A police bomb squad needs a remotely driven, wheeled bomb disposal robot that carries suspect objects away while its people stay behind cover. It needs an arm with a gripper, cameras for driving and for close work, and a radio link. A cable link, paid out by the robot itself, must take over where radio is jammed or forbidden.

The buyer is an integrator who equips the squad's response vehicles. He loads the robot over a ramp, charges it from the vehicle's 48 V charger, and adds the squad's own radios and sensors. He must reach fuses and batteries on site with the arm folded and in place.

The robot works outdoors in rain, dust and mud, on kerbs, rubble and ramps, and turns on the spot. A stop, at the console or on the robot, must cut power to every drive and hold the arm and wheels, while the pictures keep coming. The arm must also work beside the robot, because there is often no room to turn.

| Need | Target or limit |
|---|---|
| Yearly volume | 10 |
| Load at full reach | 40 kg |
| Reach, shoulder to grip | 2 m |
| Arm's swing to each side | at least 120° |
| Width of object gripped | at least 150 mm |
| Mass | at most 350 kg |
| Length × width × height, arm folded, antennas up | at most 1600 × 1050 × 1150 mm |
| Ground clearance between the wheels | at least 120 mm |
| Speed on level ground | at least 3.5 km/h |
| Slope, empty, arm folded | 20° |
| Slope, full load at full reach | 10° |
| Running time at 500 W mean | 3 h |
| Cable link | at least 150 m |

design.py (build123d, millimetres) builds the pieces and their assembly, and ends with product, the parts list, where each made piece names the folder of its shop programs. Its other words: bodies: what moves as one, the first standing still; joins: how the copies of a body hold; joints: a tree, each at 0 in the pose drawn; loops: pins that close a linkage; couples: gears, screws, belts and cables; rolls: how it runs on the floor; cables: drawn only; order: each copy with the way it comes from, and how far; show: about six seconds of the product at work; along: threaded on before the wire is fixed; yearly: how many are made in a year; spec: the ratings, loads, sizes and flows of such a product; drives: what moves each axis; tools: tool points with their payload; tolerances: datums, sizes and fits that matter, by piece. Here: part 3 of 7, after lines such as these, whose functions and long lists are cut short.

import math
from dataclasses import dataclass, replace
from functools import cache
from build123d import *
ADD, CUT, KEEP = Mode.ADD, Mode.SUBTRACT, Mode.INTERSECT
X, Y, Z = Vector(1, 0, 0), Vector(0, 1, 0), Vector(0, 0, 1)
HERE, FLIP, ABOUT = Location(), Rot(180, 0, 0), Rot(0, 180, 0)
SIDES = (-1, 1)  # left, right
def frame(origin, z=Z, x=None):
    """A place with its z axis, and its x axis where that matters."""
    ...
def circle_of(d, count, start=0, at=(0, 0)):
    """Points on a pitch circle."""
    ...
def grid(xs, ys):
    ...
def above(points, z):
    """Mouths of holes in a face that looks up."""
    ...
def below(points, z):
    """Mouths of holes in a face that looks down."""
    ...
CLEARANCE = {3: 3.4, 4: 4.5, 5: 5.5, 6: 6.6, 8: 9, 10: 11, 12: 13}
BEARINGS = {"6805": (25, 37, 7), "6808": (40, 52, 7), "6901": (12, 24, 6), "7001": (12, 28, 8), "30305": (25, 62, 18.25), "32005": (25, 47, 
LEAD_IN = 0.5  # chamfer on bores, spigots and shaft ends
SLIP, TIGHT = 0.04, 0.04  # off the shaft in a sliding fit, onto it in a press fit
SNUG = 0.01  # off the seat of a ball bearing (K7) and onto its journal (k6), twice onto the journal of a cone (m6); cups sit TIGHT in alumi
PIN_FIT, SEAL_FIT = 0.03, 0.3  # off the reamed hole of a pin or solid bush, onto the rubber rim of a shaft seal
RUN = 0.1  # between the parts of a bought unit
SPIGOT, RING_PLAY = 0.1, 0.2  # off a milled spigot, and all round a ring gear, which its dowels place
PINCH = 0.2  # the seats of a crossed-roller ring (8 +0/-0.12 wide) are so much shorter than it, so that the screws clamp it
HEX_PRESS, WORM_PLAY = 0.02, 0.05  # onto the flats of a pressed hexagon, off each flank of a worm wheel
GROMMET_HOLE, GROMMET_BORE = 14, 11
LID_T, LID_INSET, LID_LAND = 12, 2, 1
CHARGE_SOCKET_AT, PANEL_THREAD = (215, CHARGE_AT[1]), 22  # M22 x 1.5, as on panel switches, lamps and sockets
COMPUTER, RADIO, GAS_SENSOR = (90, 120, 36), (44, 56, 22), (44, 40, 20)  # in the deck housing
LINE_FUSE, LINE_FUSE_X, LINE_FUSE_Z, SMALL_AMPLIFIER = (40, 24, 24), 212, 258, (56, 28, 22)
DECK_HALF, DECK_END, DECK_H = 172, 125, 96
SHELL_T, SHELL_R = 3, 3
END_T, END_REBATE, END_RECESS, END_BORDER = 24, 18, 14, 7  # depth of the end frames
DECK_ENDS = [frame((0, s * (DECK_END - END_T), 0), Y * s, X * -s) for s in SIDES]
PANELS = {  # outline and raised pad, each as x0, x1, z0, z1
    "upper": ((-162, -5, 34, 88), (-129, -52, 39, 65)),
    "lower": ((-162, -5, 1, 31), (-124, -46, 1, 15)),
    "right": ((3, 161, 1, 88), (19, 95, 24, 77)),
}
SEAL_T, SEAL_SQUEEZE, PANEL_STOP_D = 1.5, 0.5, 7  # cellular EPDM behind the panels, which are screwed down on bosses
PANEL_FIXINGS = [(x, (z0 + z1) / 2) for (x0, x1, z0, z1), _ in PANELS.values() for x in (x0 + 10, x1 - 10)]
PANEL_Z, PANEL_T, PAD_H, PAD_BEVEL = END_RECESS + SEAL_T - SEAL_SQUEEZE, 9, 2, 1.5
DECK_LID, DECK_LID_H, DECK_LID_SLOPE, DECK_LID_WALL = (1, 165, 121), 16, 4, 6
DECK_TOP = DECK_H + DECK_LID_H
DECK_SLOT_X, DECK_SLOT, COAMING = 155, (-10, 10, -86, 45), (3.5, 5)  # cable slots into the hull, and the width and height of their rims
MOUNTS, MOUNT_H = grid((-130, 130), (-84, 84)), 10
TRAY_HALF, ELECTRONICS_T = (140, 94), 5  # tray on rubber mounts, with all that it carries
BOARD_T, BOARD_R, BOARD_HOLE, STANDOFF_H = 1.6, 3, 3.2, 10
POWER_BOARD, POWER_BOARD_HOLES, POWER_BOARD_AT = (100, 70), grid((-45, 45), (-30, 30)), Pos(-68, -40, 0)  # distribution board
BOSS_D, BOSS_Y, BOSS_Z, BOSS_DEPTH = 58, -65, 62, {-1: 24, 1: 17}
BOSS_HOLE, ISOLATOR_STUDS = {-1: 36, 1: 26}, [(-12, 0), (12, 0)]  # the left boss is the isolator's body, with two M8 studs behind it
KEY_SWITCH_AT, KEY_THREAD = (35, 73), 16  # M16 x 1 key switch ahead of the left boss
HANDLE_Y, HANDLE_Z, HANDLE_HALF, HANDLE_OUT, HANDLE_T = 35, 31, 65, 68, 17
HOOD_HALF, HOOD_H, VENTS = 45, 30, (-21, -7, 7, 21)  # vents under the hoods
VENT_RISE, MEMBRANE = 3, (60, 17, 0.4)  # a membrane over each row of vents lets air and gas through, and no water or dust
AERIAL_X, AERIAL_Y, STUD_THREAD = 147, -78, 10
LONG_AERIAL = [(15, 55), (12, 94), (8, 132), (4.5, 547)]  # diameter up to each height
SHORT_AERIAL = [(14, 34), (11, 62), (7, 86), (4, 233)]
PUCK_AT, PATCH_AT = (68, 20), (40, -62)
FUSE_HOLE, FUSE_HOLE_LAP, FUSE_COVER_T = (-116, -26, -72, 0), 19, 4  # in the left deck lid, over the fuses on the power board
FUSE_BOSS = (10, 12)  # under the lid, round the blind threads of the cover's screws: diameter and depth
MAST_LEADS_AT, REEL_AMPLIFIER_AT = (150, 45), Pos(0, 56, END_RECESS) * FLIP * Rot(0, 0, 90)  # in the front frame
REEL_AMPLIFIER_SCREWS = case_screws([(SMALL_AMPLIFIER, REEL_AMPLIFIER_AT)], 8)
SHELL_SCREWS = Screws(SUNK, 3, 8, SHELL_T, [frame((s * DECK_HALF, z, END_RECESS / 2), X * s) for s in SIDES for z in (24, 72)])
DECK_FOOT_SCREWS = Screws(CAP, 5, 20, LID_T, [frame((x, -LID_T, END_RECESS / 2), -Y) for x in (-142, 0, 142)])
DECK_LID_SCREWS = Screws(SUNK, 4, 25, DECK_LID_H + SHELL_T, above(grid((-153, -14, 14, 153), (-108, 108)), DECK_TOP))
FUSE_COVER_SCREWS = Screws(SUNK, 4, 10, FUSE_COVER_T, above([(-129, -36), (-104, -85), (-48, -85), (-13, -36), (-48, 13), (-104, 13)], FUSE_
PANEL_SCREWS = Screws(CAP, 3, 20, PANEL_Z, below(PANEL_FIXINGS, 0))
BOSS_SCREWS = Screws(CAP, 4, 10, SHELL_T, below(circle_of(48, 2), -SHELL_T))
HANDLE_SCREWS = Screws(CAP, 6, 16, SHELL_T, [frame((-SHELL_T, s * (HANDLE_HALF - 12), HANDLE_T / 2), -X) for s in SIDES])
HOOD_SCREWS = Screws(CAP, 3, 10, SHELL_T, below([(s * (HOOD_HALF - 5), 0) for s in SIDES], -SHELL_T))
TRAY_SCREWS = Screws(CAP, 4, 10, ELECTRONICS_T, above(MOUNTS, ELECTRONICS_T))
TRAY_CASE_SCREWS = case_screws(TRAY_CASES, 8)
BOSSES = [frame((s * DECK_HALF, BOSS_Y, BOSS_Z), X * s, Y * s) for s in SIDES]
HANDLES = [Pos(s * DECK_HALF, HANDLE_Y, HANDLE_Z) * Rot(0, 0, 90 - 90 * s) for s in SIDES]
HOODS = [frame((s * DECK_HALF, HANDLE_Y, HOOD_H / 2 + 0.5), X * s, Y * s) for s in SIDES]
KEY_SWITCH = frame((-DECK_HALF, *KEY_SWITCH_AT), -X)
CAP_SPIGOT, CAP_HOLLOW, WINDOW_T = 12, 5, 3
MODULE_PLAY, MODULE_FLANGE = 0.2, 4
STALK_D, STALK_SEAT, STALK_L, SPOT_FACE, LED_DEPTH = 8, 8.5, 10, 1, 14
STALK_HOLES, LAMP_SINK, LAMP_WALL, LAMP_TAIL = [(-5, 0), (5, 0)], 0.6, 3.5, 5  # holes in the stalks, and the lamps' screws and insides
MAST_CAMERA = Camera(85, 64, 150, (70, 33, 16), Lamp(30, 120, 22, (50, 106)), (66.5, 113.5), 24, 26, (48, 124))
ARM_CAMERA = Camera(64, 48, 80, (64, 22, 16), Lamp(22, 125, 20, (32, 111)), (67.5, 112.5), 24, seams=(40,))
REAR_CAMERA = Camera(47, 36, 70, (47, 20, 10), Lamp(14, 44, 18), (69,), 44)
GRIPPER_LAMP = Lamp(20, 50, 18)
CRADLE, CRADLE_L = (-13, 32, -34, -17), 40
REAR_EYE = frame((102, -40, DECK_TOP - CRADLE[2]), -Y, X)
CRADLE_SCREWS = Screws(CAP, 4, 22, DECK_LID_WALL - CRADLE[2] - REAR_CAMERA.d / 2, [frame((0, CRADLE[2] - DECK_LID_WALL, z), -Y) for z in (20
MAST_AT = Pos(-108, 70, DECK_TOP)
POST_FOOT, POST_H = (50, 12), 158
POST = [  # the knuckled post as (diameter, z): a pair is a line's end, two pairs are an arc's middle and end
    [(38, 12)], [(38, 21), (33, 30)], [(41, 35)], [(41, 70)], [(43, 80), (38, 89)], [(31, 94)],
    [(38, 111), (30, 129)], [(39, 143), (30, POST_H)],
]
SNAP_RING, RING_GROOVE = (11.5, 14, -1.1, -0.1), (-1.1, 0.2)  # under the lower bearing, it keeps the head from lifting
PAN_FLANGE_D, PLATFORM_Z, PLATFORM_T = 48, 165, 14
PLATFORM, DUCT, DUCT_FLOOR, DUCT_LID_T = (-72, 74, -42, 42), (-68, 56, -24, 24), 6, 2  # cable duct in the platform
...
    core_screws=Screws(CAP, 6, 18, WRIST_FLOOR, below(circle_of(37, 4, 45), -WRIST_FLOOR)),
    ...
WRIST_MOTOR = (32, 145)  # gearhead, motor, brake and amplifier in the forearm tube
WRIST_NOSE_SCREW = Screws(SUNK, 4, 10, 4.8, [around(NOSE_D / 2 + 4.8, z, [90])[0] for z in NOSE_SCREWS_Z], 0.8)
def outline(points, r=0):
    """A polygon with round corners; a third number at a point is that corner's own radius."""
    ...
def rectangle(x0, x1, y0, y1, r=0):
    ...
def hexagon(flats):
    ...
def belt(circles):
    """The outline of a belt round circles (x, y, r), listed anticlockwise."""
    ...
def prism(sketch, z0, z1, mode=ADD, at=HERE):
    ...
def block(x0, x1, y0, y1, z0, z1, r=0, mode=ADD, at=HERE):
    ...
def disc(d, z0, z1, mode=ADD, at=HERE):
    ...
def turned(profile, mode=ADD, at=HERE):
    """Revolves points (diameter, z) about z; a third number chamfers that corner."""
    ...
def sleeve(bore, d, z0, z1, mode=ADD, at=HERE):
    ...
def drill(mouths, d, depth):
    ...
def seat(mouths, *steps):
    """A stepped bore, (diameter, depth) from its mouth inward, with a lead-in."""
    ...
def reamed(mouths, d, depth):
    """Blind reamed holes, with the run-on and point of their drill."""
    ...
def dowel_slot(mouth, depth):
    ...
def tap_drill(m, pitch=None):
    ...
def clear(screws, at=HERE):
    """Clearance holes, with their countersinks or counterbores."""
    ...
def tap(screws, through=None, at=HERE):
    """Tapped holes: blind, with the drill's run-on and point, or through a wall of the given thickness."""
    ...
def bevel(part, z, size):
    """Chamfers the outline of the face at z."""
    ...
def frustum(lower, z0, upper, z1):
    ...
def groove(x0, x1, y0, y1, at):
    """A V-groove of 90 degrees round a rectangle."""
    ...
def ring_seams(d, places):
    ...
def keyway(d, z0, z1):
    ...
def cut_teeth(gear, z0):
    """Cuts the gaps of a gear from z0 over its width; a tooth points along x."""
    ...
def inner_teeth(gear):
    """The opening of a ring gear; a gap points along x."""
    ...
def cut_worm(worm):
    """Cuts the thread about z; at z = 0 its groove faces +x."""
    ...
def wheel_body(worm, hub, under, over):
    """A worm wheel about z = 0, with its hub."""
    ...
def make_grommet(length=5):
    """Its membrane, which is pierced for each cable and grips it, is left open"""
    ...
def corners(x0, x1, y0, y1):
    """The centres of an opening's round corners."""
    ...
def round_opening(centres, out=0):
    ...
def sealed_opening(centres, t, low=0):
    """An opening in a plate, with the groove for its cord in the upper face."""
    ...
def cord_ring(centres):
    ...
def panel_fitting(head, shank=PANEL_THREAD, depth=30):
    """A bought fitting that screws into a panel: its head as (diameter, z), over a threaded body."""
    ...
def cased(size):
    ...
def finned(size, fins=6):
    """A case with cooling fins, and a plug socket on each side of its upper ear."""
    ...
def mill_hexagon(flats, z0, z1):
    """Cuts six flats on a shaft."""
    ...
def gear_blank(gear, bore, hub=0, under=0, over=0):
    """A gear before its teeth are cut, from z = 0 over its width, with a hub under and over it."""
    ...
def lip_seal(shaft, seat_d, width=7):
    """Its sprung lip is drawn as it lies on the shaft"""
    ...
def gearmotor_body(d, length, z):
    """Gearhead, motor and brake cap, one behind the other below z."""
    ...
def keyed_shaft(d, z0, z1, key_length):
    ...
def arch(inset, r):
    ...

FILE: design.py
@cache
def make_deck_shell():
    along, half = frame((0, 0, 0), -Y, X), DECK_END - END_T + END_REBATE
    with BuildPart() as shell:
        prism(arch(0, SHELL_R + SHELL_T), -half, half, at=along)
        prism(arch(SHELL_T, SHELL_R), -half, half, CUT, along)
        for side, boss, handle, hood, end in zip(SIDES, BOSSES, HANDLES, HOODS, DECK_ENDS):
            block(-66, 66, -96, 96, DECK_H - SHELL_T, DECK_H, 8, CUT, Pos(side * 88, 0))
            drill(boss, BOSS_HOLE[side], SHELL_T)
            drill([hood * at for at in above(grid(VENTS, (VENT_RISE,)), 0)], 10, SHELL_T)
            clear(BOSS_SCREWS, boss)
            clear(HANDLE_SCREWS, handle)
            clear(HOOD_SCREWS, hood)
            clear(SHELL_SCREWS, end)
        drill(KEY_SWITCH, KEY_THREAD, SHELL_T)
        clear(DECK_LID_SCREWS)
    return shell.part


def deck_end(place):
    prism(arch(SHELL_T, SHELL_R), 0, END_REBATE)
    prism(arch(0, 1), END_REBATE, END_T)
    tap(SHELL_SCREWS)
    tap(DECK_FOOT_SCREWS)
    tap(DECK_LID_SCREWS, at=place.inverse())


def panel_windows(z0, z1):
    for (x0, x1, low, high), _ in PANELS.values():
        block(x0 + 28, x1 - 28, low + 6, high - 8, z0, z1, 6, CUT)


@cache
def make_rear_frame():
    with BuildPart() as end:
        deck_end(DECK_ENDS[0])
        block(END_BORDER - DECK_HALF, DECK_HALF - END_BORDER, -10, DECK_H - END_BORDER + 1, END_RECESS, END_T, 3.5, CUT)
        sleeve(0, PANEL_STOP_D, END_RECESS, PANEL_Z, at=above(PANEL_FIXINGS, 0))
        panel_windows(0, END_RECESS)
        clear(PANEL_SCREWS)
    return end.part

@cache
def make_front_frame():
    with BuildPart() as end:
        deck_end(DECK_ENDS[1])
        block(-132, 132, 18, 76, 0, END_RECESS, 10, CUT)
        tap(REEL_AMPLIFIER_SCREWS)
        drill(Pos(*MAST_LEADS_AT, END_T), GROMMET_HOLE, END_T)
    return end.part


@cache
def make_panel_gasket():
    x = DECK_HALF - END_BORDER - 0.5
    with BuildPart() as gasket:
        block(-x, x, 0.5, DECK_H - END_BORDER + 0.5, 0, SEAL_T, 3.5)
        panel_windows(0, SEAL_T)
        drill(above(PANEL_FIXINGS, SEAL_T), PANEL_STOP_D + 0.5, SEAL_T)
    return gasket.part


def rear_panel(which):
    edge, pad = PANELS[which]
    with BuildPart() as panel:
        block(*edge, 0, PANEL_T, 1)
        block(*pad, PANEL_T, PANEL_T + PAD_H)
        bevel(panel, PANEL_T + PAD_H, PAD_BEVEL)
        tap(PANEL_SCREWS, at=Pos(0, 0, -PANEL_Z))
    return panel.part


@cache
def make_upper_panel():
    return rear_panel("upper")


@cache
def make_lower_panel():
    return rear_panel("lower")


@cache
def make_right_panel():
    return rear_panel("right")


def deck_lid(side, studs):
    inner, outer, y = DECK_LID
    x, middle, slope = (outer - inner) / 2, Pos(side * (outer + inner) / 2, 0), DECK_LID_SLOPE
    block(-x, x, -y, y, -DECK_LID_H, 1 - DECK_LID_H, at=middle)
    frustum(middle * rectangle(-x, x, -y, y), 1 - DECK_LID_H, middle * rectangle(slope - x, x - slope, slope - y, y - slope), 0)
    block(-67, 67, -98, 98, -DECK_LID_H, -DECK_LID_WALL, 10, CUT, Pos(side * 89, 0))
    drill(above(studs, 0), STUD_THREAD, DECK_LID_WALL)
    clear(DECK_LID_SCREWS, Pos(0, 0, -DECK_TOP))


@cache
def make_left_deck_lid():
    mast = Pos(0, 0, -DECK_TOP) * MAST_AT
    with BuildPart() as lid:
        deck_lid(-1, [(-AERIAL_X, AERIAL_Y)])
        for at in FUSE_COVER_SCREWS.at:
            disc(FUSE_BOSS[0], -FUSE_BOSS[1], -DECK_LID_WALL, at=Pos(at.position.X, at.position.Y))
        sealed_opening(corners(*FUSE_HOLE), DECK_LID_WALL, -DECK_LID_WALL)
        tap(FUSE_COVER_SCREWS)
        drill(mast, 17, DECK_LID_WALL)
        clear(PAN_MOTOR_SCREWS, mast)
        clear(POST_SCREWS, mast)
    return lid.part


@cache
def make_right_deck_lid():
    camera = Pos(0, 0, -DECK_TOP) * REAR_EYE
    with BuildPart() as lid:
        deck_lid(1, [(AERIAL_X, AERIAL_Y), PUCK_AT, PATCH_AT])
        clear(CRADLE_SCREWS, camera)
        drill(Pos(camera.position.X, 0, 0), GROMMET_HOLE, DECK_LID_WALL)
    return lid.part


@cache
def make_fuse_cover():
    with BuildPart() as cover:
        prism(round_opening(corners(*FUSE_HOLE), FUSE_HOLE_LAP), 0, FUSE_COVER_T)
        clear(FUSE_COVER_SCREWS)
    return cover.part


@cache
def make_fuse_gasket():
    return cord_ring(corners(*FUSE_HOLE))


def switch_boss_blank():
    with BuildPart() as boss:
        turned([(PANEL_THREAD, 0), (BOSS_D, 0), (BOSS_D - 2, BOSS_DEPTH[1], 1), (PANEL_THREAD, BOSS_DEPTH[1])])
    return boss.part


@cache
def make_right_switch_boss():
    with BuildPart() as boss:
        add(switch_boss_blank())
        tap(BOSS_SCREWS)
    return boss.part


@cache
def make_handle():
    with BuildPart() as handle:
        prism(outline([(0, -HANDLE_HALF), (HANDLE_OUT, -HANDLE_HALF, 55), (HANDLE_OUT, HANDLE_HALF, 55), (0, HANDLE_HALF)]), 0, HANDLE_T)
        bevel(handle, HANDLE_T, 3)
        block(-40, HANDLE_OUT - 22, 22 - HANDLE_HALF, HANDLE_HALF - 22, 0, HANDLE_T, 33, CUT)
        tap(HANDLE_SCREWS)
    return handle.part


def vent_hood(side):
    """Covers the vents; air comes in through the gap under it."""
    with BuildPart() as hood:
        block(-HOOD_HALF, HOOD_HALF, -HOOD_H / 2, HOOD_H / 2, 0, BOSS_DEPTH[side], 2)
        block(10 - HOOD_HALF, HOOD_HALF - 10, -HOOD_H, HOOD_H / 2 - 3, 0, BOSS_DEPTH[side] - 3, 6, CUT)
        block(10 - HOOD_HALF, HOOD_HALF - 10, -HOOD_H, 6 - HOOD_H / 2, 0, BOSS_DEPTH[side], 5.5, CUT)
        tap(HOOD_SCREWS)
    return hood.part


@cache
def make_left_vent_hood():
    return vent_hood(-1)


@cache
def make_right_vent_hood():
    return vent_hood(1)


@cache
def make_vent_membrane():
    length, width, t = MEMBRANE
    with BuildPart() as membrane:
        block(-length / 2, length / 2, -width / 2, width / 2, 0, t, 4)
    return membrane.part


@cache
def make_coaming():
    (x0, x1, y0, y1), (width, height) = DECK_SLOT, COAMING
    with BuildPart() as rim:
        block(x0 - width, x1 + width, y0 - width, y1 + width, 0, height, 9.5 + width)
        block(*DECK_SLOT, 0, height, 9.5, CUT)
    return rim.part


@cache
def make_electronics_tray():
    x, y = TRAY_HALF
    with BuildPart() as tray:
        block(-x, x, -y, y, 0, ELECTRONICS_T, 6)
        clear(TRAY_SCREWS)
        tap(TRAY_CASE_SCREWS, ELECTRONICS_T)
        drill([POWER_BOARD_AT * at for at in above(POWER_BOARD_HOLES, ELECTRONICS_T)], 4.2, ELECTRONICS_T)
    return tray.part


@cache
def make_standoff():
    with BuildPart() as standoff:
        sleeve(3, 4.2, 0, STANDOFF_H)
    return standoff.part


@cache
def make_tray_mount():
    return panel_fitting([(15, 0), (15, MOUNT_H), (4, MOUNT_H), (4, MOUNT_H - 7)], 4, 10)


def bare_board(size, holes):
    with BuildPart() as board:
        block(-size[0] / 2, size[0] / 2, -size[1] / 2, size[1] / 2, 0, BOARD_T, BOARD_R)
        drill(above(holes, BOARD_T), BOARD_HOLE, BOARD_T)
    return board.part


@cache
def make_power_board():
    return bare_board(POWER_BOARD, POWER_BOARD_HOLES)


@cache
def make_joint_board():
    return bare_board(JOINT_BOARD, JOINT_BOARD_HOLES)


def board_bed(at, depth=2):
    """A hollow under a joint board, which leaves a ledge with a tapped hole at each end."""
    block(-26, 26, -13.5, 13.5, -depth, 0, 5.5, CUT, at)
    tap(BOARD_SCREWS, at=at)


@cache
def make_computer():
    return finned(COMPUTER, 10)


@cache
def make_radio():
    return finned(RADIO, 4)


@cache
def make_gas_sensor():
    return cased(GAS_SENSOR)


@cache
def make_isolator():
    depth, back = BOSS_DEPTH[-1], BOSS_HOLE[-1] - 0.5
    with BuildPart() as isolator:
        turned([(0, -11), (back, -11, LEAD_IN), (back, 0), (BOSS_D, 0), (BOSS_D - 2, depth, 1), (26, depth), (26, depth + 17, 1), (0, depth + 17)])
        sleeve(0, 8, -24, -11, at=above(ISOLATOR_STUDS, 0))
        block(-1, 1, -14, 14, -24, -11)  # barrier between the studs
        tap(BOSS_SCREWS)
    return isolator.part


@cache
def make_stop_button():
    return panel_fitting([(25, 0), (25, 26, 1)], depth=45)


@cache
def make_key_switch():
    return panel_fitting([(30, 0), (30, 24), (26, 24), (26, 38, 1)], KEY_THREAD, 16)


def aerial(steps):
    head, z = [], 0
    for d, top in steps:
        head += [(d, z), (d, top, 1)]
        z = top
    return panel_fitting(head, STUD_THREAD, 12)


@cache
def make_long_antenna():
    return aerial(LONG_AERIAL)


@cache
def make_short_antenna():
    return aerial(SHORT_AERIAL)


@cache
def make_satellite_antenna():
    return aerial([(41, 17)])


@cache
def make_patch_antenna():
    with BuildPart() as patch:
        block(-35, 35, -25, 25, 0, 4, 4)
        disc(STUD_THREAD, -12, 0)
    return patch.part


# ---- Cameras and lamps


def barrel_blank(camera):
    d, bore, front = camera.d, camera.bore, camera.length
    with BuildPart() as barrel:
        turned([(bore, 0, LEAD_IN), (d, 0, LEAD_IN), (d, front, 1.5), (bore - 4, front, 1.5), (bore - 4, front - camera.hood), (bore, front - camera.hood)])
    return barrel.part


def stalk_section(width):
    return belt([(*hole, width / 2) for hole in STALK_HOLES])


def barrel(camera):
    add(barrel_blank(camera))
    ring_seams(camera.d, camera.seams)
    clear(camera.cap_screws)
    drill(camera.set_screw.at[0] * Pos(0, 0, 1), camera.set_screw.m, camera.set_screw.length + 2)
    for stalk in camera.stalks:
        prism(stalk_section(STALK_SEAT), 0, 2 * SPOT_FACE, CUT, stalk)
        tap(camera.lamp.screws, (camera.d - camera.bore) / 2, stalk)


@cache
def make_mast_barrel():
    with BuildPart() as shell:
        barrel(MAST_CAMERA)
        disc(TRUNNION_SEAT, 0, 3, CUT, TRUNNION)
        tap(TRUNNION_SCREWS, 10, TRUNNION)
    return shell.part


@cache
def make_arm_barrel():
    r = ARM_CAMERA.d / 2
    with BuildPart() as shell:
        barrel(ARM_CAMERA)
        block(-r, r, -r - 1, BARREL_FLAT - r, RAIL_START, ARM_CAMERA.length, mode=CUT)
        tap(BARREL_SCREWS, 7, ARM_EYE_ON_RAIL.inverse())
        drill(ARM_EYE_ON_RAIL.inverse() * Pos(9, 0, 0) * FLIP, 12, 14)  # the lead
    return shell.part


@cache
def make_rear_barrel():
    with BuildPart() as shell:
        barrel(REAR_CAMERA)
        tap(CRADLE_SCREWS, 7)
    return shell.part


def cap_blank(camera):
    (foot, tip, height), spigot, room = camera.cone, camera.bore - SLIP, camera.bore - 12
    with BuildPart() as cap:
        turned([(GROMMET_HOLE, -height), (tip, -height), (foot, -2), (foot, 0), (spigot, 0), (spigot, CAP_SPIGOT, LEAD_IN), (room, CAP_SPIGOT), (room, -CAP_HOLLOW), (GROMMET_HOLE, -CAP_HOLLOW)])
    return cap.part


def camera_cap(camera):
    with BuildPart() as cap:
        add(cap_blank(camera))
        tap(camera.cap_screws, 7)
    return cap.part


@cache
def make_mast_camera_cap():
    return camera_cap(MAST_CAMERA)


@cache
def make_arm_camera_cap():
    return camera_cap(ARM_CAMERA)


@cache
def make_rear_camera_cap():
    return camera_cap(REAR_CAMERA)


@cache
def make_camera_grommet():
    return make_grommet(13)


@cache
def make_camera_module(camera):
    d, front = camera.bore - MODULE_PLAY, camera.length - camera.hood - WINDOW_T
    with BuildPart() as module:
        turned([(0, CAP_SPIGOT), (d, CAP_SPIGOT), (d, CAP_SPIGOT + MODULE_FLANGE), (d - 8, CAP_SPIGOT + MODULE_FLANGE), (d - 8, front - 6), (d, front - 6), (d, front),
                (0.7 * d, front), (0.4 * d, front - 5), (0, front - 3)])
    return module.part


@cache
def make_window(camera):
    with BuildPart() as window:
        disc(camera.bore - 0.2, camera.length - camera.hood - WINDOW_T, camera.length - camera.hood)
    return window.part


def lamp_blank(lamp):
    """A shell with a domed tail, a seat for the LED insert and room for its lead beside the screws."""
    d, front = lamp.d, lamp.length
    with BuildPart() as shell:
        disc(d, 0, front)
        fillet(shell.edges().sort_by(Axis.Z)[0], 0.3 * d)
        seat(Pos(0, 0, front), (d - 4, LED_DEPTH), (d - 2 * LAMP_WALL, front - LAMP_TAIL), (3, front))
    return shell.part


def lamp_foot(lamp):
    """Where the stalk meets a lamp; z points into the lamp."""
    return frame((0, SPOT_FACE - lamp.d / 2, lamp.stalk_z), Y, Z)


def lamp_shell(lamp):
    with BuildPart() as shell:
        add(lamp_blank(lamp))
        ring_seams(lamp.d, lamp.seams)
        prism(stalk_section(STALK_SEAT), -2 * SPOT_FACE, 0, CUT, lamp_foot(lamp))
        clear(lamp.screws, lamp_foot(lamp) * Pos(0, 0, -STALK_L))
    return shell.part


@cache
def make_mast_lamp_shell():
    return lamp_shell(MAST_CAMERA.lamp)


@cache
def make_arm_lamp_shell():
    return lamp_shell(ARM_CAMERA.lamp)


@cache
def make_rear_lamp_shell():
    return lamp_shell(REAR_CAMERA.lamp)


@cache
def make_gripper_lamp_shell():
    return lamp_shell(GRIPPER_LAMP)


@cache
def make_led(lamp):
    with BuildPart() as insert:
        disc(lamp.d - 4.1, lamp.length - LED_DEPTH, lamp.length - 1)
    return insert.part


@cache
def make_lamp_stalk():
    with BuildPart() as stalk:
        prism(stalk_section(STALK_D), 0, STALK_L)
        drill(above(STALK_HOLES, STALK_L), CLEARANCE[3], STALK_L)
    return stalk.part


@cache
def make_camera_cradle():
    with BuildPart() as cradle:
        block(*CRADLE, 10, 10 + CRADLE_L)
        disc(REAR_CAMERA.d, 0, REAR_CAMERA.length, CUT)
        clear(CRADLE_SCREWS)
    return cradle.part


# ---- Camera mast


def post_blank():
    _, race, width = BEARINGS["6901"]
    foot, step = POST_FOOT
    with BuildPart() as post:
        with BuildSketch(Plane.XZ):
            with BuildLine():
                last = (foot / 2, step)
                Polyline((0, POST_H), (0, 0), (foot / 2, 0), last)
                for stretch in POST:
                    points = [(d / 2, z) for d, z in stretch]
                    (Line if len(points) == 1 else ThreePointArc)(last, *points)
                    last = points[-1]
                Line(last, (0, POST_H))
            make_face()
        revolve(axis=Axis.Z)
        seat([FLIP, Pos(0, 0, POST_H)], (race - SNUG, width), (18, POST_H / 2))
    return post.part


@cache
def make_mast_post():
    with BuildPart() as post:
        add(post_blank())
        tap(POST_SCREWS)
    return post.part


def pan_shaft_blank():
    d, _, width = BEARINGS["6901"]
    with BuildPart() as shaft:
        turned([(0, -3), (d - 2 * SNUG, -3, LEAD_IN), (d - 2 * SNUG, POST_H - width - 2), (d + SNUG / 2, POST_H - width), (d + SNUG / 2, POST_H),
                (15, POST_H), (15, POST_H + 1), (PAN_FLANGE_D, POST_H + 1, LEAD_IN), (PAN_FLANGE_D, PLATFORM_Z),
                (16 - SLIP, PLATFORM_Z), (16 - SLIP, PLATFORM_Z + 4, LEAD_IN), (0, PLATFORM_Z + 4)])
    return shaft.part


def slot(z0, z1):
    """The slot across a shaft's end that a gearmotor's tang drives."""
    block(-TANG / 2, TANG / 2, -20, 20, z0, z1, mode=CUT)


def tang_shaft(z0, z1, tang):
    with BuildPart() as shaft:
        disc(8, z0, z1)
        for side in SIDES:
            block(-3, 3, -5, 5, z1 - tang, z1, mode=CUT, at=Pos(side * (3 + (TANG - SLIP) / 2), 0))
    return shaft.part


@cache
def make_pan_shaft():
    with BuildPart() as shaft:
        add(pan_shaft_blank())
        sleeve(*SNAP_RING[:2], *RING_GROOVE, CUT)
        slot(-3, 3)
        tap(PLATFORM_SCREWS, 6)
    return shaft.part


@cache
def make_snap_ring():
    with BuildPart() as ring:
        sleeve(*SNAP_RING)
        block(0, SNAP_RING[1], -1, 1, *SNAP_RING[2:], mode=CUT)
    return ring.part


@cache
def make_pan_motor():
    with BuildPart() as motor:
        gearmotor_body(32, 74, -DECK_LID_WALL)
        disc(17 - RUN, -DECK_LID_WALL, -4)
        disc(8 + RUN, -20, 0, CUT)
        tap(PAN_MOTOR_SCREWS)
    return motor.part


@cache
def make_pan_motor_shaft():
    return tang_shaft(-20, 3, 6.5)


@cache
def make_platform():
    own = Pos(0, 0, -PLATFORM_Z)
    with BuildPart() as platform:
        block(*PLATFORM, 0, PLATFORM_T, 2)
        block(*DUCT_LID, PLATFORM_T - 2 - DUCT_LID_T, PLATFORM_T, 5.5, CUT)
        block(*DUCT, DUCT_FLOOR, PLATFORM_T, 5.5, CUT)
        seat(FLIP, (16, DUCT_FLOOR))
        drill(above(LEAD_SOCKETS, DUCT_FLOOR), 8, DUCT_FLOOR)
        clear(PLATFORM_SCREWS, own)
        clear(HEAD_FOOT_SCREWS, own * HEAD_AT)
        tap(DUCT_SCREWS, 10)
    return platform.part


@cache
def make_duct_lid():
    x0, x1, y0, y1 = DUCT_LID
    with BuildPart() as lid:
        block(x0 + 0.3, x1 - 0.3, y0 + 0.3, y1 - 0.3, 0, DUCT_LID_T, 5.5)
        clear(DUCT_SCREWS, Pos(0, 0, DUCT_LID_T + 2 - PLATFORM_T))
    return lid.part


@cache
def make_lead_socket():
    return panel_fitting([(11, 0), (11, 4), (7, 8)], 8, 6)


@cache
def make_tilt_housing():
    x, low, high = HEAD_HALF - HEAD_WALL, HEAD_FOOT + HEAD_END_WALL, HEAD_TOP - HEAD_END_WALL
    with BuildPart() as housing:
        block(-HEAD_HALF, HEAD_HALF, HEAD_FOOT, HEAD_TOP, 0, HEAD_W)
        block(-x, x, low, high, HEAD_BAND_Z, HEAD_W, 7.5, CUT)
        block(-x, x, low, -HEAD_BAND, HEAD_LEDGE, HEAD_W, 7.5, CUT)
        block(-x, x, HEAD_BAND, high, HEAD_LEDGE, HEAD_W, 7.5, CUT)
        for board in HEAD_BOARDS:
            board_bed(board, 6)
        seat(Pos(0, 0, HEAD_BAND_Z), (BEARINGS["6805"][1] - SNUG, HEAD_BAND_Z - TILT_BEARINGS_Z[0]), (30, HEAD_BAND_Z))
        for seam in HEAD_SEAMS:
            groove(*seam, HEAD_REAR)
        drill(HEAD_GROMMET, GROMMET_HOLE, HEAD_WALL + 1)
        drill(frame((0, HEAD_FOOT, HEAD_WAY_Z), -Y), 12, HEAD_END_WALL)
        tap(TILT_MOTOR_SCREWS)
        tap(HEAD_COVER_SCREWS)
        tap(HEAD_FOOT_SCREWS, HEAD_END_WALL + 1)
        tap(HEAD_CAP_SCREWS, HEAD_END_WALL, HEAD_CAP)
    return housing.part


@cache
def make_tilt_cover():
    with BuildPart() as cover:
        block(-HEAD_HALF, HEAD_HALF, HEAD_FOOT, HEAD_TOP, 0, HEAD_COVER_T, 4)
        bevel(cover, HEAD_COVER_T, 1.5)
        for y0, y1 in HEAD_PADS:
            block(-18, 18, y0, y1, HEAD_COVER_T, HEAD_COVER_T + 7, 3)
        clear(HEAD_COVER_SCREWS, Pos(0, 0, -HEAD_W))
    return cover.part


@cache
def make_head_cap():
    with BuildPart() as cap:
        block(-21, 21, -30, 30, 0, HEAD_CAP_T, 3)
        clear(HEAD_CAP_SCREWS)
    return cap.part


def tilt_shaft_blank():
    d = BEARINGS["6805"][0] + SNUG
    with BuildPart() as shaft:
        turned([(0, 0), (d, 0, LEAD_IN), (d, TILT_SHAFT_L - 3), (28, TILT_SHAFT_L - 3), (28, TILT_SHAFT_L), (0, TILT_SHAFT_L)])
    return shaft.part


@cache
def make_tilt_shaft():
    with BuildPart() as shaft:
        add(tilt_shaft_blank())
        slot(TILT_SHAFT_L - 6, TILT_SHAFT_L)
        clear(TRUNNION_SCREWS)
    return shaft.part


@cache
def make_tilt_motor():
    with BuildPart() as motor:
        block(-22, 22, -24, 22, HEAD_BAND_Z, HEAD_BAND_Z + TILT_MOTOR_SCREWS.grip, 4)
        disc(24, 0, 38, at=frame((9, -24, HEAD_BAND_Z + 12.5), -Y))
        disc(8 + RUN, HEAD_BAND_Z, HEAD_BAND_Z + 18, CUT)
        clear(TILT_MOTOR_SCREWS)
    return motor.part


@cache
def make_tilt_motor_shaft():
    return tang_shaft(-19, 6, 6.5)


# ---- Turret


@cache
def make_slewing_ring_outer():
    middle = RING_T / 2
    with BuildPart() as ring:
        race = [(RING_RACE + RUN + 2 * out, middle + z) for out, z in ((0, middle), (0, 5), (5, 0), (0, -5), (0, -middle))]
        turned([(RING_D, 0, LEAD_IN), (RING_D, RING_T, LEAD_IN), *race])
        tap(RING_SCREWS, RING_T, Pos(0, 0, -RING_Z))
    return ring.part


@cache
def make_slewing_ring_inner():
    middle = RING_T / 2
    with BuildPart() as ring:
        race = [(RING_RACE + 2 * out, middle + z) for out, z in ((0, middle), (0, 5), (5, 0), (0, -5), (0, -middle))]
        turned([(RING_BORE, 0, LEAD_IN), (RING_BORE, RING_T, LEAD_IN), *race])
        clear(HUB_BOLTS, Pos(0, 0, -RING_Z))
    return ring.part


@cache
def make_turret_seal():
    return lip_seal(HUB_D, TURRET_HOLE)


def slew_gear_blank():
    width, bore, pilot = SLEW_GEAR.width, RING_BORE - 8, RING_BORE - 0.2
    with BuildPart() as blank:
        turned([(bore, 0, 1), (SLEW_GEAR.tip, 0), (SLEW_GEAR.tip, width), (HUB_D, width), (HUB_D, width + 2), (pilot, width + 2), (pilot, width + 6, LEAD_IN), (bore, width + 6, 1)])
    return blank.part


@cache
def make_slew_gear():
    with BuildPart() as gear:
        add(slew_gear_blank())
        clear(HUB_BOLTS, Pos(0, 0, -SLEW_Z))
        cut_teeth(SLEW_GEAR, 0)
    return gear.part


@cache
def make_slew_pinion():
    with BuildPart() as pinion:
        add(gear_blank(SLEW_PINION, SLEW_SHAFT))
        keyway(SLEW_SHAFT, 0, SLEW_PINION.width)
        cut_teeth(SLEW_PINION, 0)
    return pinion.part


@cache
def make_slew_bracket():
    with BuildPart() as bracket:
        block(-74, 26, -40, 40, SHELF_Z, SHELF_Z + SHELF_T, 4)
        block(-74, -34, -40, 40, SHELF_Z, -LID_T, 4)
        seat(Pos(0, 0, SHELF_Z) * FLIP, (30, SHELF_T))
        clear(SLEW_MOTOR_SCREWS)
        tap(SLEW_BRACKET_SCREWS, at=SLEW_AT.inverse())
        reamed(SLEW_HOLE, 8, SLEW_DOWEL_SEAT)
        dowel_slot(SLEW_SLOT, SLEW_DOWEL_SEAT)
    return bracket.part


@cache
def make_slew_motor():
    with BuildPart() as motor:
        block(-38, 36, -38, 38, SLEW_MOTOR_BACK, SHELF_Z, 8)
        disc(30 - SLIP, SHELF_Z, SHELF_Z + 6)
        turned([(0, 0), (56, 0), (56, 95), (60, 95), (60, 130, 3), (0, 130)], at=frame((-38, -8, SHELF_Z - 33), -X))
        disc(SLEW_SHAFT + RUN, SLEW_MOTOR_BACK, 0, CUT)
        tap(SLEW_MOTOR_SCREWS)
    return motor.part


@cache
def make_slew_motor_shaft():
    return keyed_shaft(SLEW_SHAFT, SLEW_MOTOR_BACK, SLEW_Z + SLEW_PINION.width, 16)


@cache
def make_turret_base():
    hub, half = RING_Z + RING_T, SHOULDER_WORM.width / 2 + 2
    with BuildPart() as base:
        prism(belt(BASE_OUTLINE), BASE_Z, BASE_TOP)
        turned([(0, BASE_Z), (HUB_D, BASE_Z), (HUB_D, hub, 1), (RING_BORE - 0.2, hub), (RING_BORE - 0.2, hub - 4, LEAD_IN), (0, hub - 4)])
        seat(Pos(0, 0, hub - 4) * FLIP, (80.2, BIG_MOTOR_Z - hub + 4), (42, 50))
        for length, floor in WHEEL_TROUGH:
            block(-half, half, -length, length, floor, BASE_TOP, 4.5, CUT, Pos(0, -SHOULDER_WORM.centres))
        drill(Pos(*BASE_WAY, BASE_TOP), 12, 50)
        reamed(above(BASE_DOWELS, BASE_TOP), 8 - PIN_FIT, 9)
        tap(HUB_BOLTS)
        clear(PEDESTAL_BOLTS)
        clear(BIG_MOTOR_SCREWS)
    return base.part

# ---- Shoulder


@cache
def make_worm_case():
    upper, foot, wheel = BIG_WORM_BEARINGS_Z[1], FOOT_Y - CROSS_Y, Pos(0, CROSS_Y)
    with BuildPart() as case:
        prism(outline(CASE_OUTLINE), -CASE_HALF, CASE_HALF)
        block(WORM_STEP, TOE, FOOT_Y, CASE_OUTLINE[2][1], -WORM_HALF, WORM_HALF)
        disc(SHOULDER_WORM.rim + 2, -SHOULDER_WORM.width / 2 - 1, WORM_HALF, CUT, wheel)
        disc(62, -CASE_HALF, 0, CUT, wheel)
        block(WORM_STEP - 12, SHOULDER_WORM.centres + 32, CROSS_Y - 46, CROSS_Y + upper - 2, -WORM_HALF, WORM_HALF, 10, CUT)
        seat(BIG_WORM_AT * Pos(0, 0, foot) * FLIP, (BIG_WORM_SEATS[0], 45), (BIG_WORM_SEATS[1], upper + BEARINGS["32005"][2] - foot), (38, upper + 18 - foot))
        tap(in_both_cheeks(CHEEK_BOLTS))
        drill(above(CHEEK_DOWELS, WORM_HALF), 10 - PIN_FIT, 2 * WORM_HALF)
        reamed(FOOT_HOLE, 8, FOOT_DOWEL_SEAT)
        dowel_slot(FOOT_SLOT, FOOT_DOWEL_SEAT)
    return case.part


@cache
def make_right_cheek():
    with BuildPart() as cheek:
        prism(outline(CHEEK_OUTLINE), CASE_HALF, CHEEK_Z)
        block(WORM_STEP - 0.5, TOE, FOOT_Y, CHEEK_TOP, CASE_HALF, WORM_HALF, mode=CUT)
        prism(outline(CHEEK_POCKET, 7.5), WORM_HALF + 5, CHEEK_Z, CUT)
        for y, gear in ((0, CHEEK_GEAR), (IDLER_Y, IDLER), (CROSS_Y, CHEEK_GEAR)):
            disc(gear.tip + 1.5, CHEEK_FLOOR, CHEEK_Z, CUT, Pos(0, y))
        seat(above([(0, 0), (0, CROSS_Y)], CHEEK_FLOOR), (CHEEK_BUSH[1], CHEEK_FLOOR))
        seat(Pos(0, IDLER_Y, CHEEK_FLOOR), (IDLER_SEAT, CHEEK_FLOOR))
        drill(above(CHEEK_DOWELS, CHEEK_Z), 10, CHEEK_Z)
        reamed(Pos(*COVER_DOWEL, CHEEK_Z), 8 - PIN_FIT, 12)
        clear(CHEEK_BOLTS)
        tap(CHEEK_COVER_SCREWS)
        tap(CHEEK_BOSS_SCREWS)
        tap(PEDESTAL_BOLTS, at=PEDESTAL_AT.inverse())
    return cheek.part


@cache
def make_left_cheek():
    with BuildPart() as cheek:
        mirror(make_right_cheek(), Plane.XY)
        drill(CHEEK_GROMMET, GROMMET_HOLE, 14)
        drill(frame((SHOULDER_WORM.centres, FOOT_Y, BASE_WAY[0]), -Y), 12, 14)
    return cheek.part


@cache
def make_right_cheek_cover():
    face = CHEEK_Z + CHEEK_COVER_T
    with BuildPart() as cover:
        prism(outline(CHEEK_OUTLINE), CHEEK_Z, face + CHEEK_BOSS)
        bevel(cover, face + CHEEK_BOSS, CHEEK_BOSS - 1)
        block(2 * BACK, 2 * TOE, 2 * FOOT_Y, BOSS_Y0, face, face + CHEEK_BOSS, mode=CUT)
        disc(CROSS_BOSS[0], face, CROSS_BOSS[1], at=Pos(0, CROSS_Y))
        seat(below([(0, 0), (0, CROSS_Y)], CHEEK_Z), (COVER_BUSH[1], COVER_BUSH[3] + 0.3 - CHEEK_Z))
        seat(Pos(0, IDLER_Y, CHEEK_Z) * FLIP, (IDLER_TIP, CHEEK_COVER_T))
        seat(Pos(*COVER_DOWEL, CHEEK_Z) * FLIP, (8, CHEEK_COVER_T))
        clear(CHEEK_COVER_SCREWS)
        clear(CHEEK_BOSS_SCREWS)
    return cover.part


@cache
def make_left_cheek_cover():
    with BuildPart() as cover:
        mirror(make_right_cheek_cover(), Plane.XY)
        disc(SENSOR[0] + RUN, -SHAFT_HALF - SENSOR_GAP - SENSOR[1], -CHEEK_Z, CUT)
        for ends in zip(SENSOR_WAY, SENSOR_WAY[1:]):
            prism(belt([(*end, 2.6) for end in ends]), -SHAFT_HALF - SENSOR_GAP - SENSOR[1], -CHEEK_Z, CUT)
    return cover.part


def shoulder_shaft_blank():
    inner, outer, step = CHEEK_BUSH[0] - SLIP, COVER_BUSH[0] - SLIP, CHEEK_GEAR_Z + CHEEK_GEAR.width
    half = [(36.6, LINK_W / 2 - 0.2, LEAD_IN), (inner, LINK_W / 2 - 0.2), (inner, step, LEAD_IN), (outer, step), (outer, SHAFT_HALF, LEAD_IN), (0, SHAFT_HALF)]
    with BuildPart() as shaft:
        turned(half + [(d, -z, *more) for d, z, *more in reversed(half)])
    return shaft.part


@cache
def make_shoulder_shaft():
    with BuildPart() as shaft:
        add(shoulder_shaft_blank())
        mill_hexagon(SHAFT_HEX + HEX_PRESS, -CASE_HALF, CASE_HALF)
        mill_hexagon(SHAFT_END_HEX + HEX_PRESS, CHEEK_GEAR_Z, SHAFT_HALF)
        mill_hexagon(SHAFT_END_HEX + HEX_PRESS, -SHAFT_HALF, -CHEEK_GEAR_Z)
        drill(Pos(0, 0, -SHAFT_HALF) * FLIP, *MAGNET_HOLDER)
    return shaft.part


def cheek_gear_blank(gear=CHEEK_GEAR):
    return gear_blank(gear, SHAFT_END_HEX - 0.5)


@cache
def make_cheek_gear():
    with BuildPart() as gear:
        add(cheek_gear_blank())
        prism(hexagon(SHAFT_END_HEX), 0, CHEEK_GEAR.width, CUT)
        cut_teeth(CHEEK_GEAR, 0)
    return gear.part


def plain_gear(gear, bore):
    with BuildPart() as wheel:
        add(gear_blank(gear, bore))
        cut_teeth(gear, 0)
    return wheel.part


@cache
def make_idler():
    return plain_gear(IDLER, IDLER_BEARING[1] - 2 * SNUG)


def idler_pin_blank(stock=0):
    foot, race, tip = (d + stock for d in (IDLER_SEAT + IDLER_PRESS, IDLER_BEARING[0] - SNUG, IDLER_TIP - SNUG))
    (collar, t), shoulder, end = IDLER_COLLAR, CHEEK_Z - RUN, CHEEK_Z + CHEEK_COVER_T
    with BuildPart() as pin:
        turned([(0, CASE_HALF + RUN), (foot, CASE_HALF + RUN, LEAD_IN), (foot, CHEEK_FLOOR), (collar, CHEEK_FLOOR), (collar, CHEEK_FLOOR + t), (race, CHEEK_FLOOR + t),
                (race, shoulder, 0.3), (tip, shoulder), (tip, end, LEAD_IN), (0, end)])
    return pin.part


@cache
def make_idler_pin():
    return idler_pin_blank()


@cache
def make_needle_bearing():
    bore, d, width = IDLER_BEARING
    return plain_ring(bore + PIN_FIT, d, (IDLER.width - width) / 2, (IDLER.width + width) / 2)


@cache
def make_cheek_bush():
    return wrapped_bush(*CHEEK_BUSH)


@cache
def make_cover_bush():
    return wrapped_bush(*COVER_BUSH)


@cache
def make_face_seal():
    with BuildPart() as seal:
        sleeve(34.2, 52, LINK_W / 2 + 0.1, CASE_HALF)
    return seal.part


@cache
def make_shoulder_wheel():
    with BuildPart() as wheel:
        wheel_body(SHOULDER_WORM, 60, LINK_W / 2, LINK_W / 2)
        prism(hexagon(SHAFT_HEX), -CASE_HALF, CASE_HALF, CUT)
    return wheel.part


@cache
def make_shoulder_worm():
    (lower, upper), half, tip = BIG_WORM_BEARINGS_Z, SHOULDER_WORM.length / 2, SHOULDER_WORM.d + 2 * SHOULDER_WORM.module
    journal, neck, collar, end, stub = BEARINGS["32005"][0], 31, lower + BEARINGS["30305"][2], upper + BEARINGS["32005"][2], lower - 34
    with BuildPart() as worm:
        turned([(0, stub), (22, stub, LEAD_IN), (22, lower), (journal + 2 * SNUG, lower, LEAD_IN), (journal + 2 * SNUG, collar), (neck, collar), (neck, -half), (tip, -half, 4),
                (tip, half, 4), (neck, half), (neck, upper), (journal - SNUG, upper), (journal - SNUG, end, LEAD_IN), (0, end)])
        mill_hexagon(WORM_STUB_HEX - SLIP, stub, stub + 23)
        cut_worm(SHOULDER_WORM)
    return worm.part


@cache
def make_worm_shim():
    """Between the base and the lower cup; its thickness is chosen to set the worm's bearings."""
    return plain_ring(50.2, 61.8, 0, SHIM_T)


@cache
def make_shoulder_motor():
    with BuildPart() as motor:
        gearmotor_body(80, 200, BIG_MOTOR_Z)
        disc(36 + RUN, BIG_MOTOR_Z - 30, BIG_MOTOR_Z, CUT)
        disc(44 + RUN, BIG_MOTOR_Z - 30 - RUN, BIG_MOTOR_Z - 25 + RUN, CUT)
        tap(BIG_MOTOR_SCREWS)
    return motor.part


@cache
def make_shoulder_motor_hub():
    with BuildPart() as hub:
        disc(36, -30, 0)
        disc(44, -30, -25)
        prism(hexagon(WORM_STUB_HEX), -24, 0, CUT)
    return hub.part


@cache
def make_shoulder_encoder():
    with BuildPart() as sensor:
        disc(SENSOR[0], -SHAFT_HALF - SENSOR_GAP - SENSOR[1], -SHAFT_HALF - SENSOR_GAP)
    return sensor.part


@cache
def make_magnet_holder():
    d, length = MAGNET_HOLDER
    with BuildPart() as holder:
        turned([(0, 0), (d - SLIP, 0, LEAD_IN), (d - SLIP, length), (0, length)])
        drill(Pos(0, 0, length), MAGNET[0] + RUN, MAGNET[1])
    return holder.part


@cache
def make_shoulder_magnet():
    with BuildPart() as magnet:
        disc(MAGNET[0], -SHAFT_HALF, MAGNET[1] - SHAFT_HALF)
    return magnet.part


# ---- Lower link and elbow drive


@cache
def make_lower_link():
    inside = belt([(x, y, r - LINK_WALL) for x, y, r in LINK_OUTLINE])
    with BuildPart() as link:
        prism(belt(LINK_OUTLINE), 0, LINK_BODY)
        bevel(link, 0, LINK_BEVEL)
        bays = [(a + RIB_HALF, b - RIB_HALF, LINK_FLOOR) for a, b in zip(LINK_RIBS, (*LINK_RIBS[1:], LINK_L + MOTOR_FACE + 2 * RIB_HALF))]
        for x0, x1, floor in bays + [(LINK_RIBS[-1] + 60, LINK_L + 60, LINK_PAD)]:
            with BuildSketch(Plane.XY.offset(floor)) as bay:
                add(inside)
                add(rectangle(x0, x1, -99, 99), mode=KEEP)
                fillet([v for v in bay.vertices() if min(abs(v.X - x0), abs(v.X - x1)) < 1e-3], 8)
            extrude(amount=LINK_BODY, dir=Z, mode=CUT)
        seat(ELBOW_ON_LINK * FLIP, (CORE_PILOT, LINK_PAD))
        clear(ELBOW_REDUCER.core_screws, ELBOW_ON_LINK * FLIP)
        drill([ELBOW_ON_LINK * at for at in above(CORE_DOWELS + CARRIER_DOWELS, LINK_PAD)], 6 - PIN_FIT, LINK_PAD)
        tap(CARRIER_SCREWS, LINK_PAD, ELBOW_ON_LINK)
        tap(ELBOW_AMPLIFIER_SCREWS, LINK_FLOOR)
        tap(LINK_COVER_SCREWS)
        reamed(above(LINK_DOWELS, LINK_BODY), LINK_DOWEL[0] - PIN_FIT, LINK_DOWEL_SEAT)
        prism(hexagon(SHAFT_HEX), 0, LINK_BODY, CUT)
    return link.part


@cache
def make_link_cover():
    with BuildPart() as cover:
        prism(belt(LINK_OUTLINE), LINK_BODY, LINK_W)
        bevel(cover, LINK_W, LINK_BEVEL)
        disc(37.5, LINK_BODY, LINK_W, CUT)
        disc(CAP_ROOM, LINK_BODY, LINK_W, CUT, ELBOW_ON_LINK)
        clear(LINK_COVER_SCREWS)
        drill(above(LINK_DOWELS, LINK_W) + [ELBOW_ON_LINK * at for at in above(CARRIER_DOWELS, LINK_W)], LINK_DOWEL[0], LINK_W - LINK_BODY)
        clear(ELBOW_CAP_SCREWS, ELBOW_ON_LINK)
    return cover.part


def elbow_cap_blank():
    (neck, face, stub), room = CAP_Z, CAP_ROOM - 1
    with BuildPart() as cap:
        turned([(room, 0, LEAD_IN), (CAP_NECK, 0), (CAP_NECK, neck), (CAP_D, neck, LEAD_IN), (CAP_D, face, LEAD_IN), (20, face), (20, stub, LEAD_IN), (0, stub),
                (0, CAPSULE_END), (CAPSULE[0], CAPSULE_END), (CAPSULE[0], face - CAP_ROOF, LEAD_IN), (room, face - CAP_ROOF)])
    return cap.part


@cache
def make_elbow_cap():
    with BuildPart() as cap:
        add(elbow_cap_blank())
        disc(CAP_WAY_SEAT, 0, 5, CUT, CAP_WAY)
        drill(CAP_WAY, CAP_WAY_D, 25)
        tap(ELBOW_CAP_SCREWS, at=Pos(0, 0, -LINK_W))
    return cap.part


def worm_bore(at):
    """The gearmotor's nose goes in from behind; the bearings, the worm and the plug from the front."""
    start, face = PLUG_Z
    seat(at * WORM_AT * Pos(0, 0, MOTOR_FACE) * FLIP, (NOSE_D, -MOTOR_FACE))
    drill(at * WORM_AT * Pos(0, 0, face), WORM_SEAT, face + WORM_BEARING_Z[1])
    drill(at * WORM_AT * Pos(0, 0, face), tap_drill(PLUG_THREAD, 1), face - start + 2.5)
    drill(at * WORM_AT * Pos(0, 0, face), PLUG_THREAD, face - start + 0.5)


@cache
def make_worm_carrier():
    wheel, low, front = Pos(0, 0, ELBOW_WHEEL_Z), -SMALL_WORM.centres - 18, PLUG_Z[1]
    with BuildPart() as carrier:
        prism(outline([(MOTOR_FACE, low), (front, low, 2), (front, -19), (front - 3, -16), (-20, -16), (-32, 14), (MOTOR_FACE, 14)]), LINK_PAD, LINK_BODY)
        block(-44, 0, -9, 30, READ_HEAD_Z[0], LINK_BODY, 4.5, CUT)
        disc(WHEEL_ROOM, LINK_PAD, LINK_BODY, CUT)
        worm_bore(wheel)
        clear(CARRIER_SCREWS)
        clear(ELBOW_NOSE_SCREW, wheel * WORM_AT)
        drill(above(CARRIER_DOWELS, LINK_BODY), 6, LINK_BODY)
        tap(READ_HEAD_SCREWS)
        tap(LINK_COVER_SCREWS, at=ELBOW_ON_LINK.inverse())
    return carrier.part


@cache
def make_worm():
    half, tip, (collar, end), journal = SMALL_WORM.length / 2, SMALL_WORM.d + 2 * SMALL_WORM.module, WORM_BEARING_Z, BEARINGS["7001"][0]
    with BuildPart() as worm:
        turned([(0, NOSE_Z), (journal - SNUG, NOSE_Z, LEAD_IN), (journal - SNUG, -collar), (16, -collar), (16, -half), (tip, -half, 1.5), (tip, half, 1.5), (16, half), (16, collar),
                (journal + SNUG / 2, collar), (journal + SNUG / 2, end, LEAD_IN), (0, end)])
        slot(NOSE_Z, NOSE_Z + 5.5)
        cut_worm(SMALL_WORM)
    return worm.part


def worm_plug_blank():
    nose, (start, face) = WORM_BEARING_Z[1], PLUG_Z
    with BuildPart() as plug:
        turned([(0, nose + 1), (22, nose + 1), (22, nose), (27.5, nose), (27.5, start), (PLUG_THREAD, start, LEAD_IN), (PLUG_THREAD, face), (0, face)])
    return plug.part


@cache
def make_worm_plug():
    with BuildPart() as plug:
        add(worm_plug_blank())
        drill(above(circle_of(18, 2), PLUG_Z[1]), 4, 3.5)  # for a pin spanner
    return plug.part


@cache
def make_worm_wheel():
    under = WRIST_WHEEL_Z - WRIST_FLOOR - GEAR_GAP
    with BuildPart() as wheel:
        wheel_body(SMALL_WORM, 24, under, SMALL_WORM.width / 2 + 1)
        prism(hexagon(INPUT_HEX), -under, under, CUT)
    return wheel.part


def nosed_motor(d, length, screw):
    with BuildPart() as motor:
        gearmotor_body(d, length, MOTOR_FACE)
        turned([(0, MOTOR_FACE), (NOSE_D - SLIP, MOTOR_FACE), (NOSE_D - SLIP, NOSE_Z, LEAD_IN), (19, NOSE_Z), (19, NOSE_Z - 1), (0, NOSE_Z - 1)])
        disc(8 + RUN, MOTOR_FACE - 10, NOSE_Z, CUT)
        tap(screw, 7.5)
    return motor.part


@cache
def make_elbow_motor():
    return nosed_motor(40, 140, ELBOW_NOSE_SCREW)


@cache
def make_wrist_motor():
    return nosed_motor(*WRIST_MOTOR, WRIST_NOSE_SCREW)


@cache
def make_elbow_motor_shaft():
    return tang_shaft(MOTOR_FACE - 10, NOSE_Z + 5.5, 6)


@cache
def make_wrist_motor_shaft():
    return make_elbow_motor_shaft()


@cache
def make_elbow_amplifier():
    return cased(SMALL_AMPLIFIER)


def core_top(unit):
    return unit.stage.z - GEAR_GAP if unit.crown else unit.bearing[3] - PINCH


def core_rim(unit):
    """From the shoulder under the crossed-roller ring to the core's upper face."""
    bore, _, low, _ = unit.bearing
    return [(bore + 4, low), (bore - SNUG, low), (bore - SNUG, core_top(unit), 0.3)]


def core_crown(unit, play=0):
    hub, boss = unit.crown
    with BuildSketch(mode=Mode.PRIVATE) as sketch:
        Circle(hub + play)
        with Locations(unit.stage.pins):
            Circle(boss + play)
        fillet([v for v in sketch.vertices() if abs(math.hypot(v.X, v.Y) - hub - play) < 1e-3], 5.5 - play)
    return sketch.sketch


def elbow_core_blank():
    bore, under = INPUT_BUSH[1], ELBOW_Z[0]
    with BuildPart() as core:
        turned([(bore, -LINK_PAD, LEAD_IN), (CORE_PILOT - SLIP, -LINK_PAD, LEAD_IN), (CORE_PILOT - SLIP, 0), (CORE_FLANGE, 0), (CORE_FLANGE, under), (ELBOW_REDUCER.bearing[0] + 4, under),
                *core_rim(ELBOW_REDUCER), (bore, ELBOW_LAST.z - GEAR_GAP, LEAD_IN)])
    return core.part


def wrist_core_blank():
    with BuildPart() as core:
        turned([(18, 0, LEAD_IN), (CORE_FLANGE, 0), *core_rim(WRIST_REDUCER), (18, core_top(WRIST_REDUCER), LEAD_IN)])
    return core.part


def reducer_core(unit, blank, dowels_at=()):
    top, (bore, _, _, high) = core_top(unit), unit.bearing
    with BuildPart() as core:
        add(blank)
        if unit.crown:
            prism(rectangle(-bore, bore, -bore, bore) - core_crown(unit), high - PINCH, top, CUT)
        tap(unit.presser_screws, top)
        tap(unit.core_screws, top)
        drill(above(unit.stage.pins, top), unit.stage.bush[0] - PIN_FIT, top)
        for at in above(dowels_at, top):
            drill(at, 6, top)
    return core.part


@cache
def make_elbow_reducer_core():
    return reducer_core(ELBOW_REDUCER, elbow_core_blank(), CORE_DOWELS)


@cache
def make_wrist_reducer_core():
    return reducer_core(WRIST_REDUCER, wrist_core_blank())


def ring_outline(unit, play=0):
    """The outline of a ring gear, and of its pocket: as high as the drum allows, and drawn out fore and aft into two stiff flanges."""
    lugs = [(x, y, unit.lug_r - play) for x, y in unit.dowels + [tuple(at.position)[:2] for at in unit.ring_screws.at]]
    half = sorted((lug for lug in lugs if lug[0] > 0), key=lambda lug: lug[1]) + [(0, 0, unit.ring_d / 2 - play)]
    return belt(half + [(-x, -y, r) for x, y, r in half])


def bore_for_teeth(gear, z0, z1):
    disc(round(2 * (gear.r - gear.module), 1), z0, z1, CUT)


def ring_gear_blank(unit):
    with BuildPart() as blank:
        prism(ring_outline(unit, RING_PLAY), unit.bearing[3], unit.end)
        bore_for_teeth(unit.stage.ring, unit.bearing[3], unit.end)
        seat(below(unit.dowels, unit.bearing[3]), (unit.dowel[0] + 2 * SNUG, unit.end))
        clear(unit.ring_screws)
    return blank.part


def reducer_case(unit):
    with BuildPart() as case:
        add(ring_gear_blank(unit))
        prism(inner_teeth(unit.stage.ring), unit.bearing[3], unit.end, CUT)
    return case.part


def reducer_room(unit, mouth, at=HERE):
    """The pocket for a ring gear, the seat of the crossed-roller ring under it, and the lip that holds both."""
    bore, d, low, high = unit.bearing
    ledge = high - PINCH
    prism(ring_outline(unit), ledge, mouth, CUT, at)
    seat(at * Pos(0, 0, ledge), (d + SNUG, ledge - low), (d - 5, ledge - low + 0.5), (bore + 4.6, ledge))
    drill([at * hole for hole in above(unit.dowels, ledge)], unit.dowel[0] - PIN_FIT, ledge)
    tap(unit.ring_screws, ledge, at)


@cache
def make_elbow_reducer_case():
    return reducer_case(ELBOW_REDUCER)


@cache
def make_wrist_reducer_case():
    return reducer_case(WRIST_REDUCER)


@cache
def make_roller_ring(unit, inner):
    bore, d, low, high = unit.bearing
    race = [(bore + 6 + out + (0 if inner else RUN), z) for out, z in ((0, high), (0, high - 2), (4, (low + high) / 2), (0, low + 2), (0, low))]
    with BuildPart() as ring:
        turned([(bore if inner else d, low), (bore if inner else d, high), *race])
    return ring.part


def presser_plate(unit):
    (bore, _, _, low), high = unit.bearing, unit.presser_screws.at[0].position.Z
    with BuildPart() as plate:
        disc(bore + 5, low, high)
        if unit.crown:
            prism(core_crown(unit, 0.3), low, high, CUT)
        else:
            disc(18, low, high, CUT)
            drill(above(unit.stage.pins, high), unit.stage.bush[0] + 0.4, high - low)
        clear(unit.presser_screws)
    return plate.part


@cache
def make_elbow_presser_plate():
    return presser_plate(ELBOW_REDUCER)
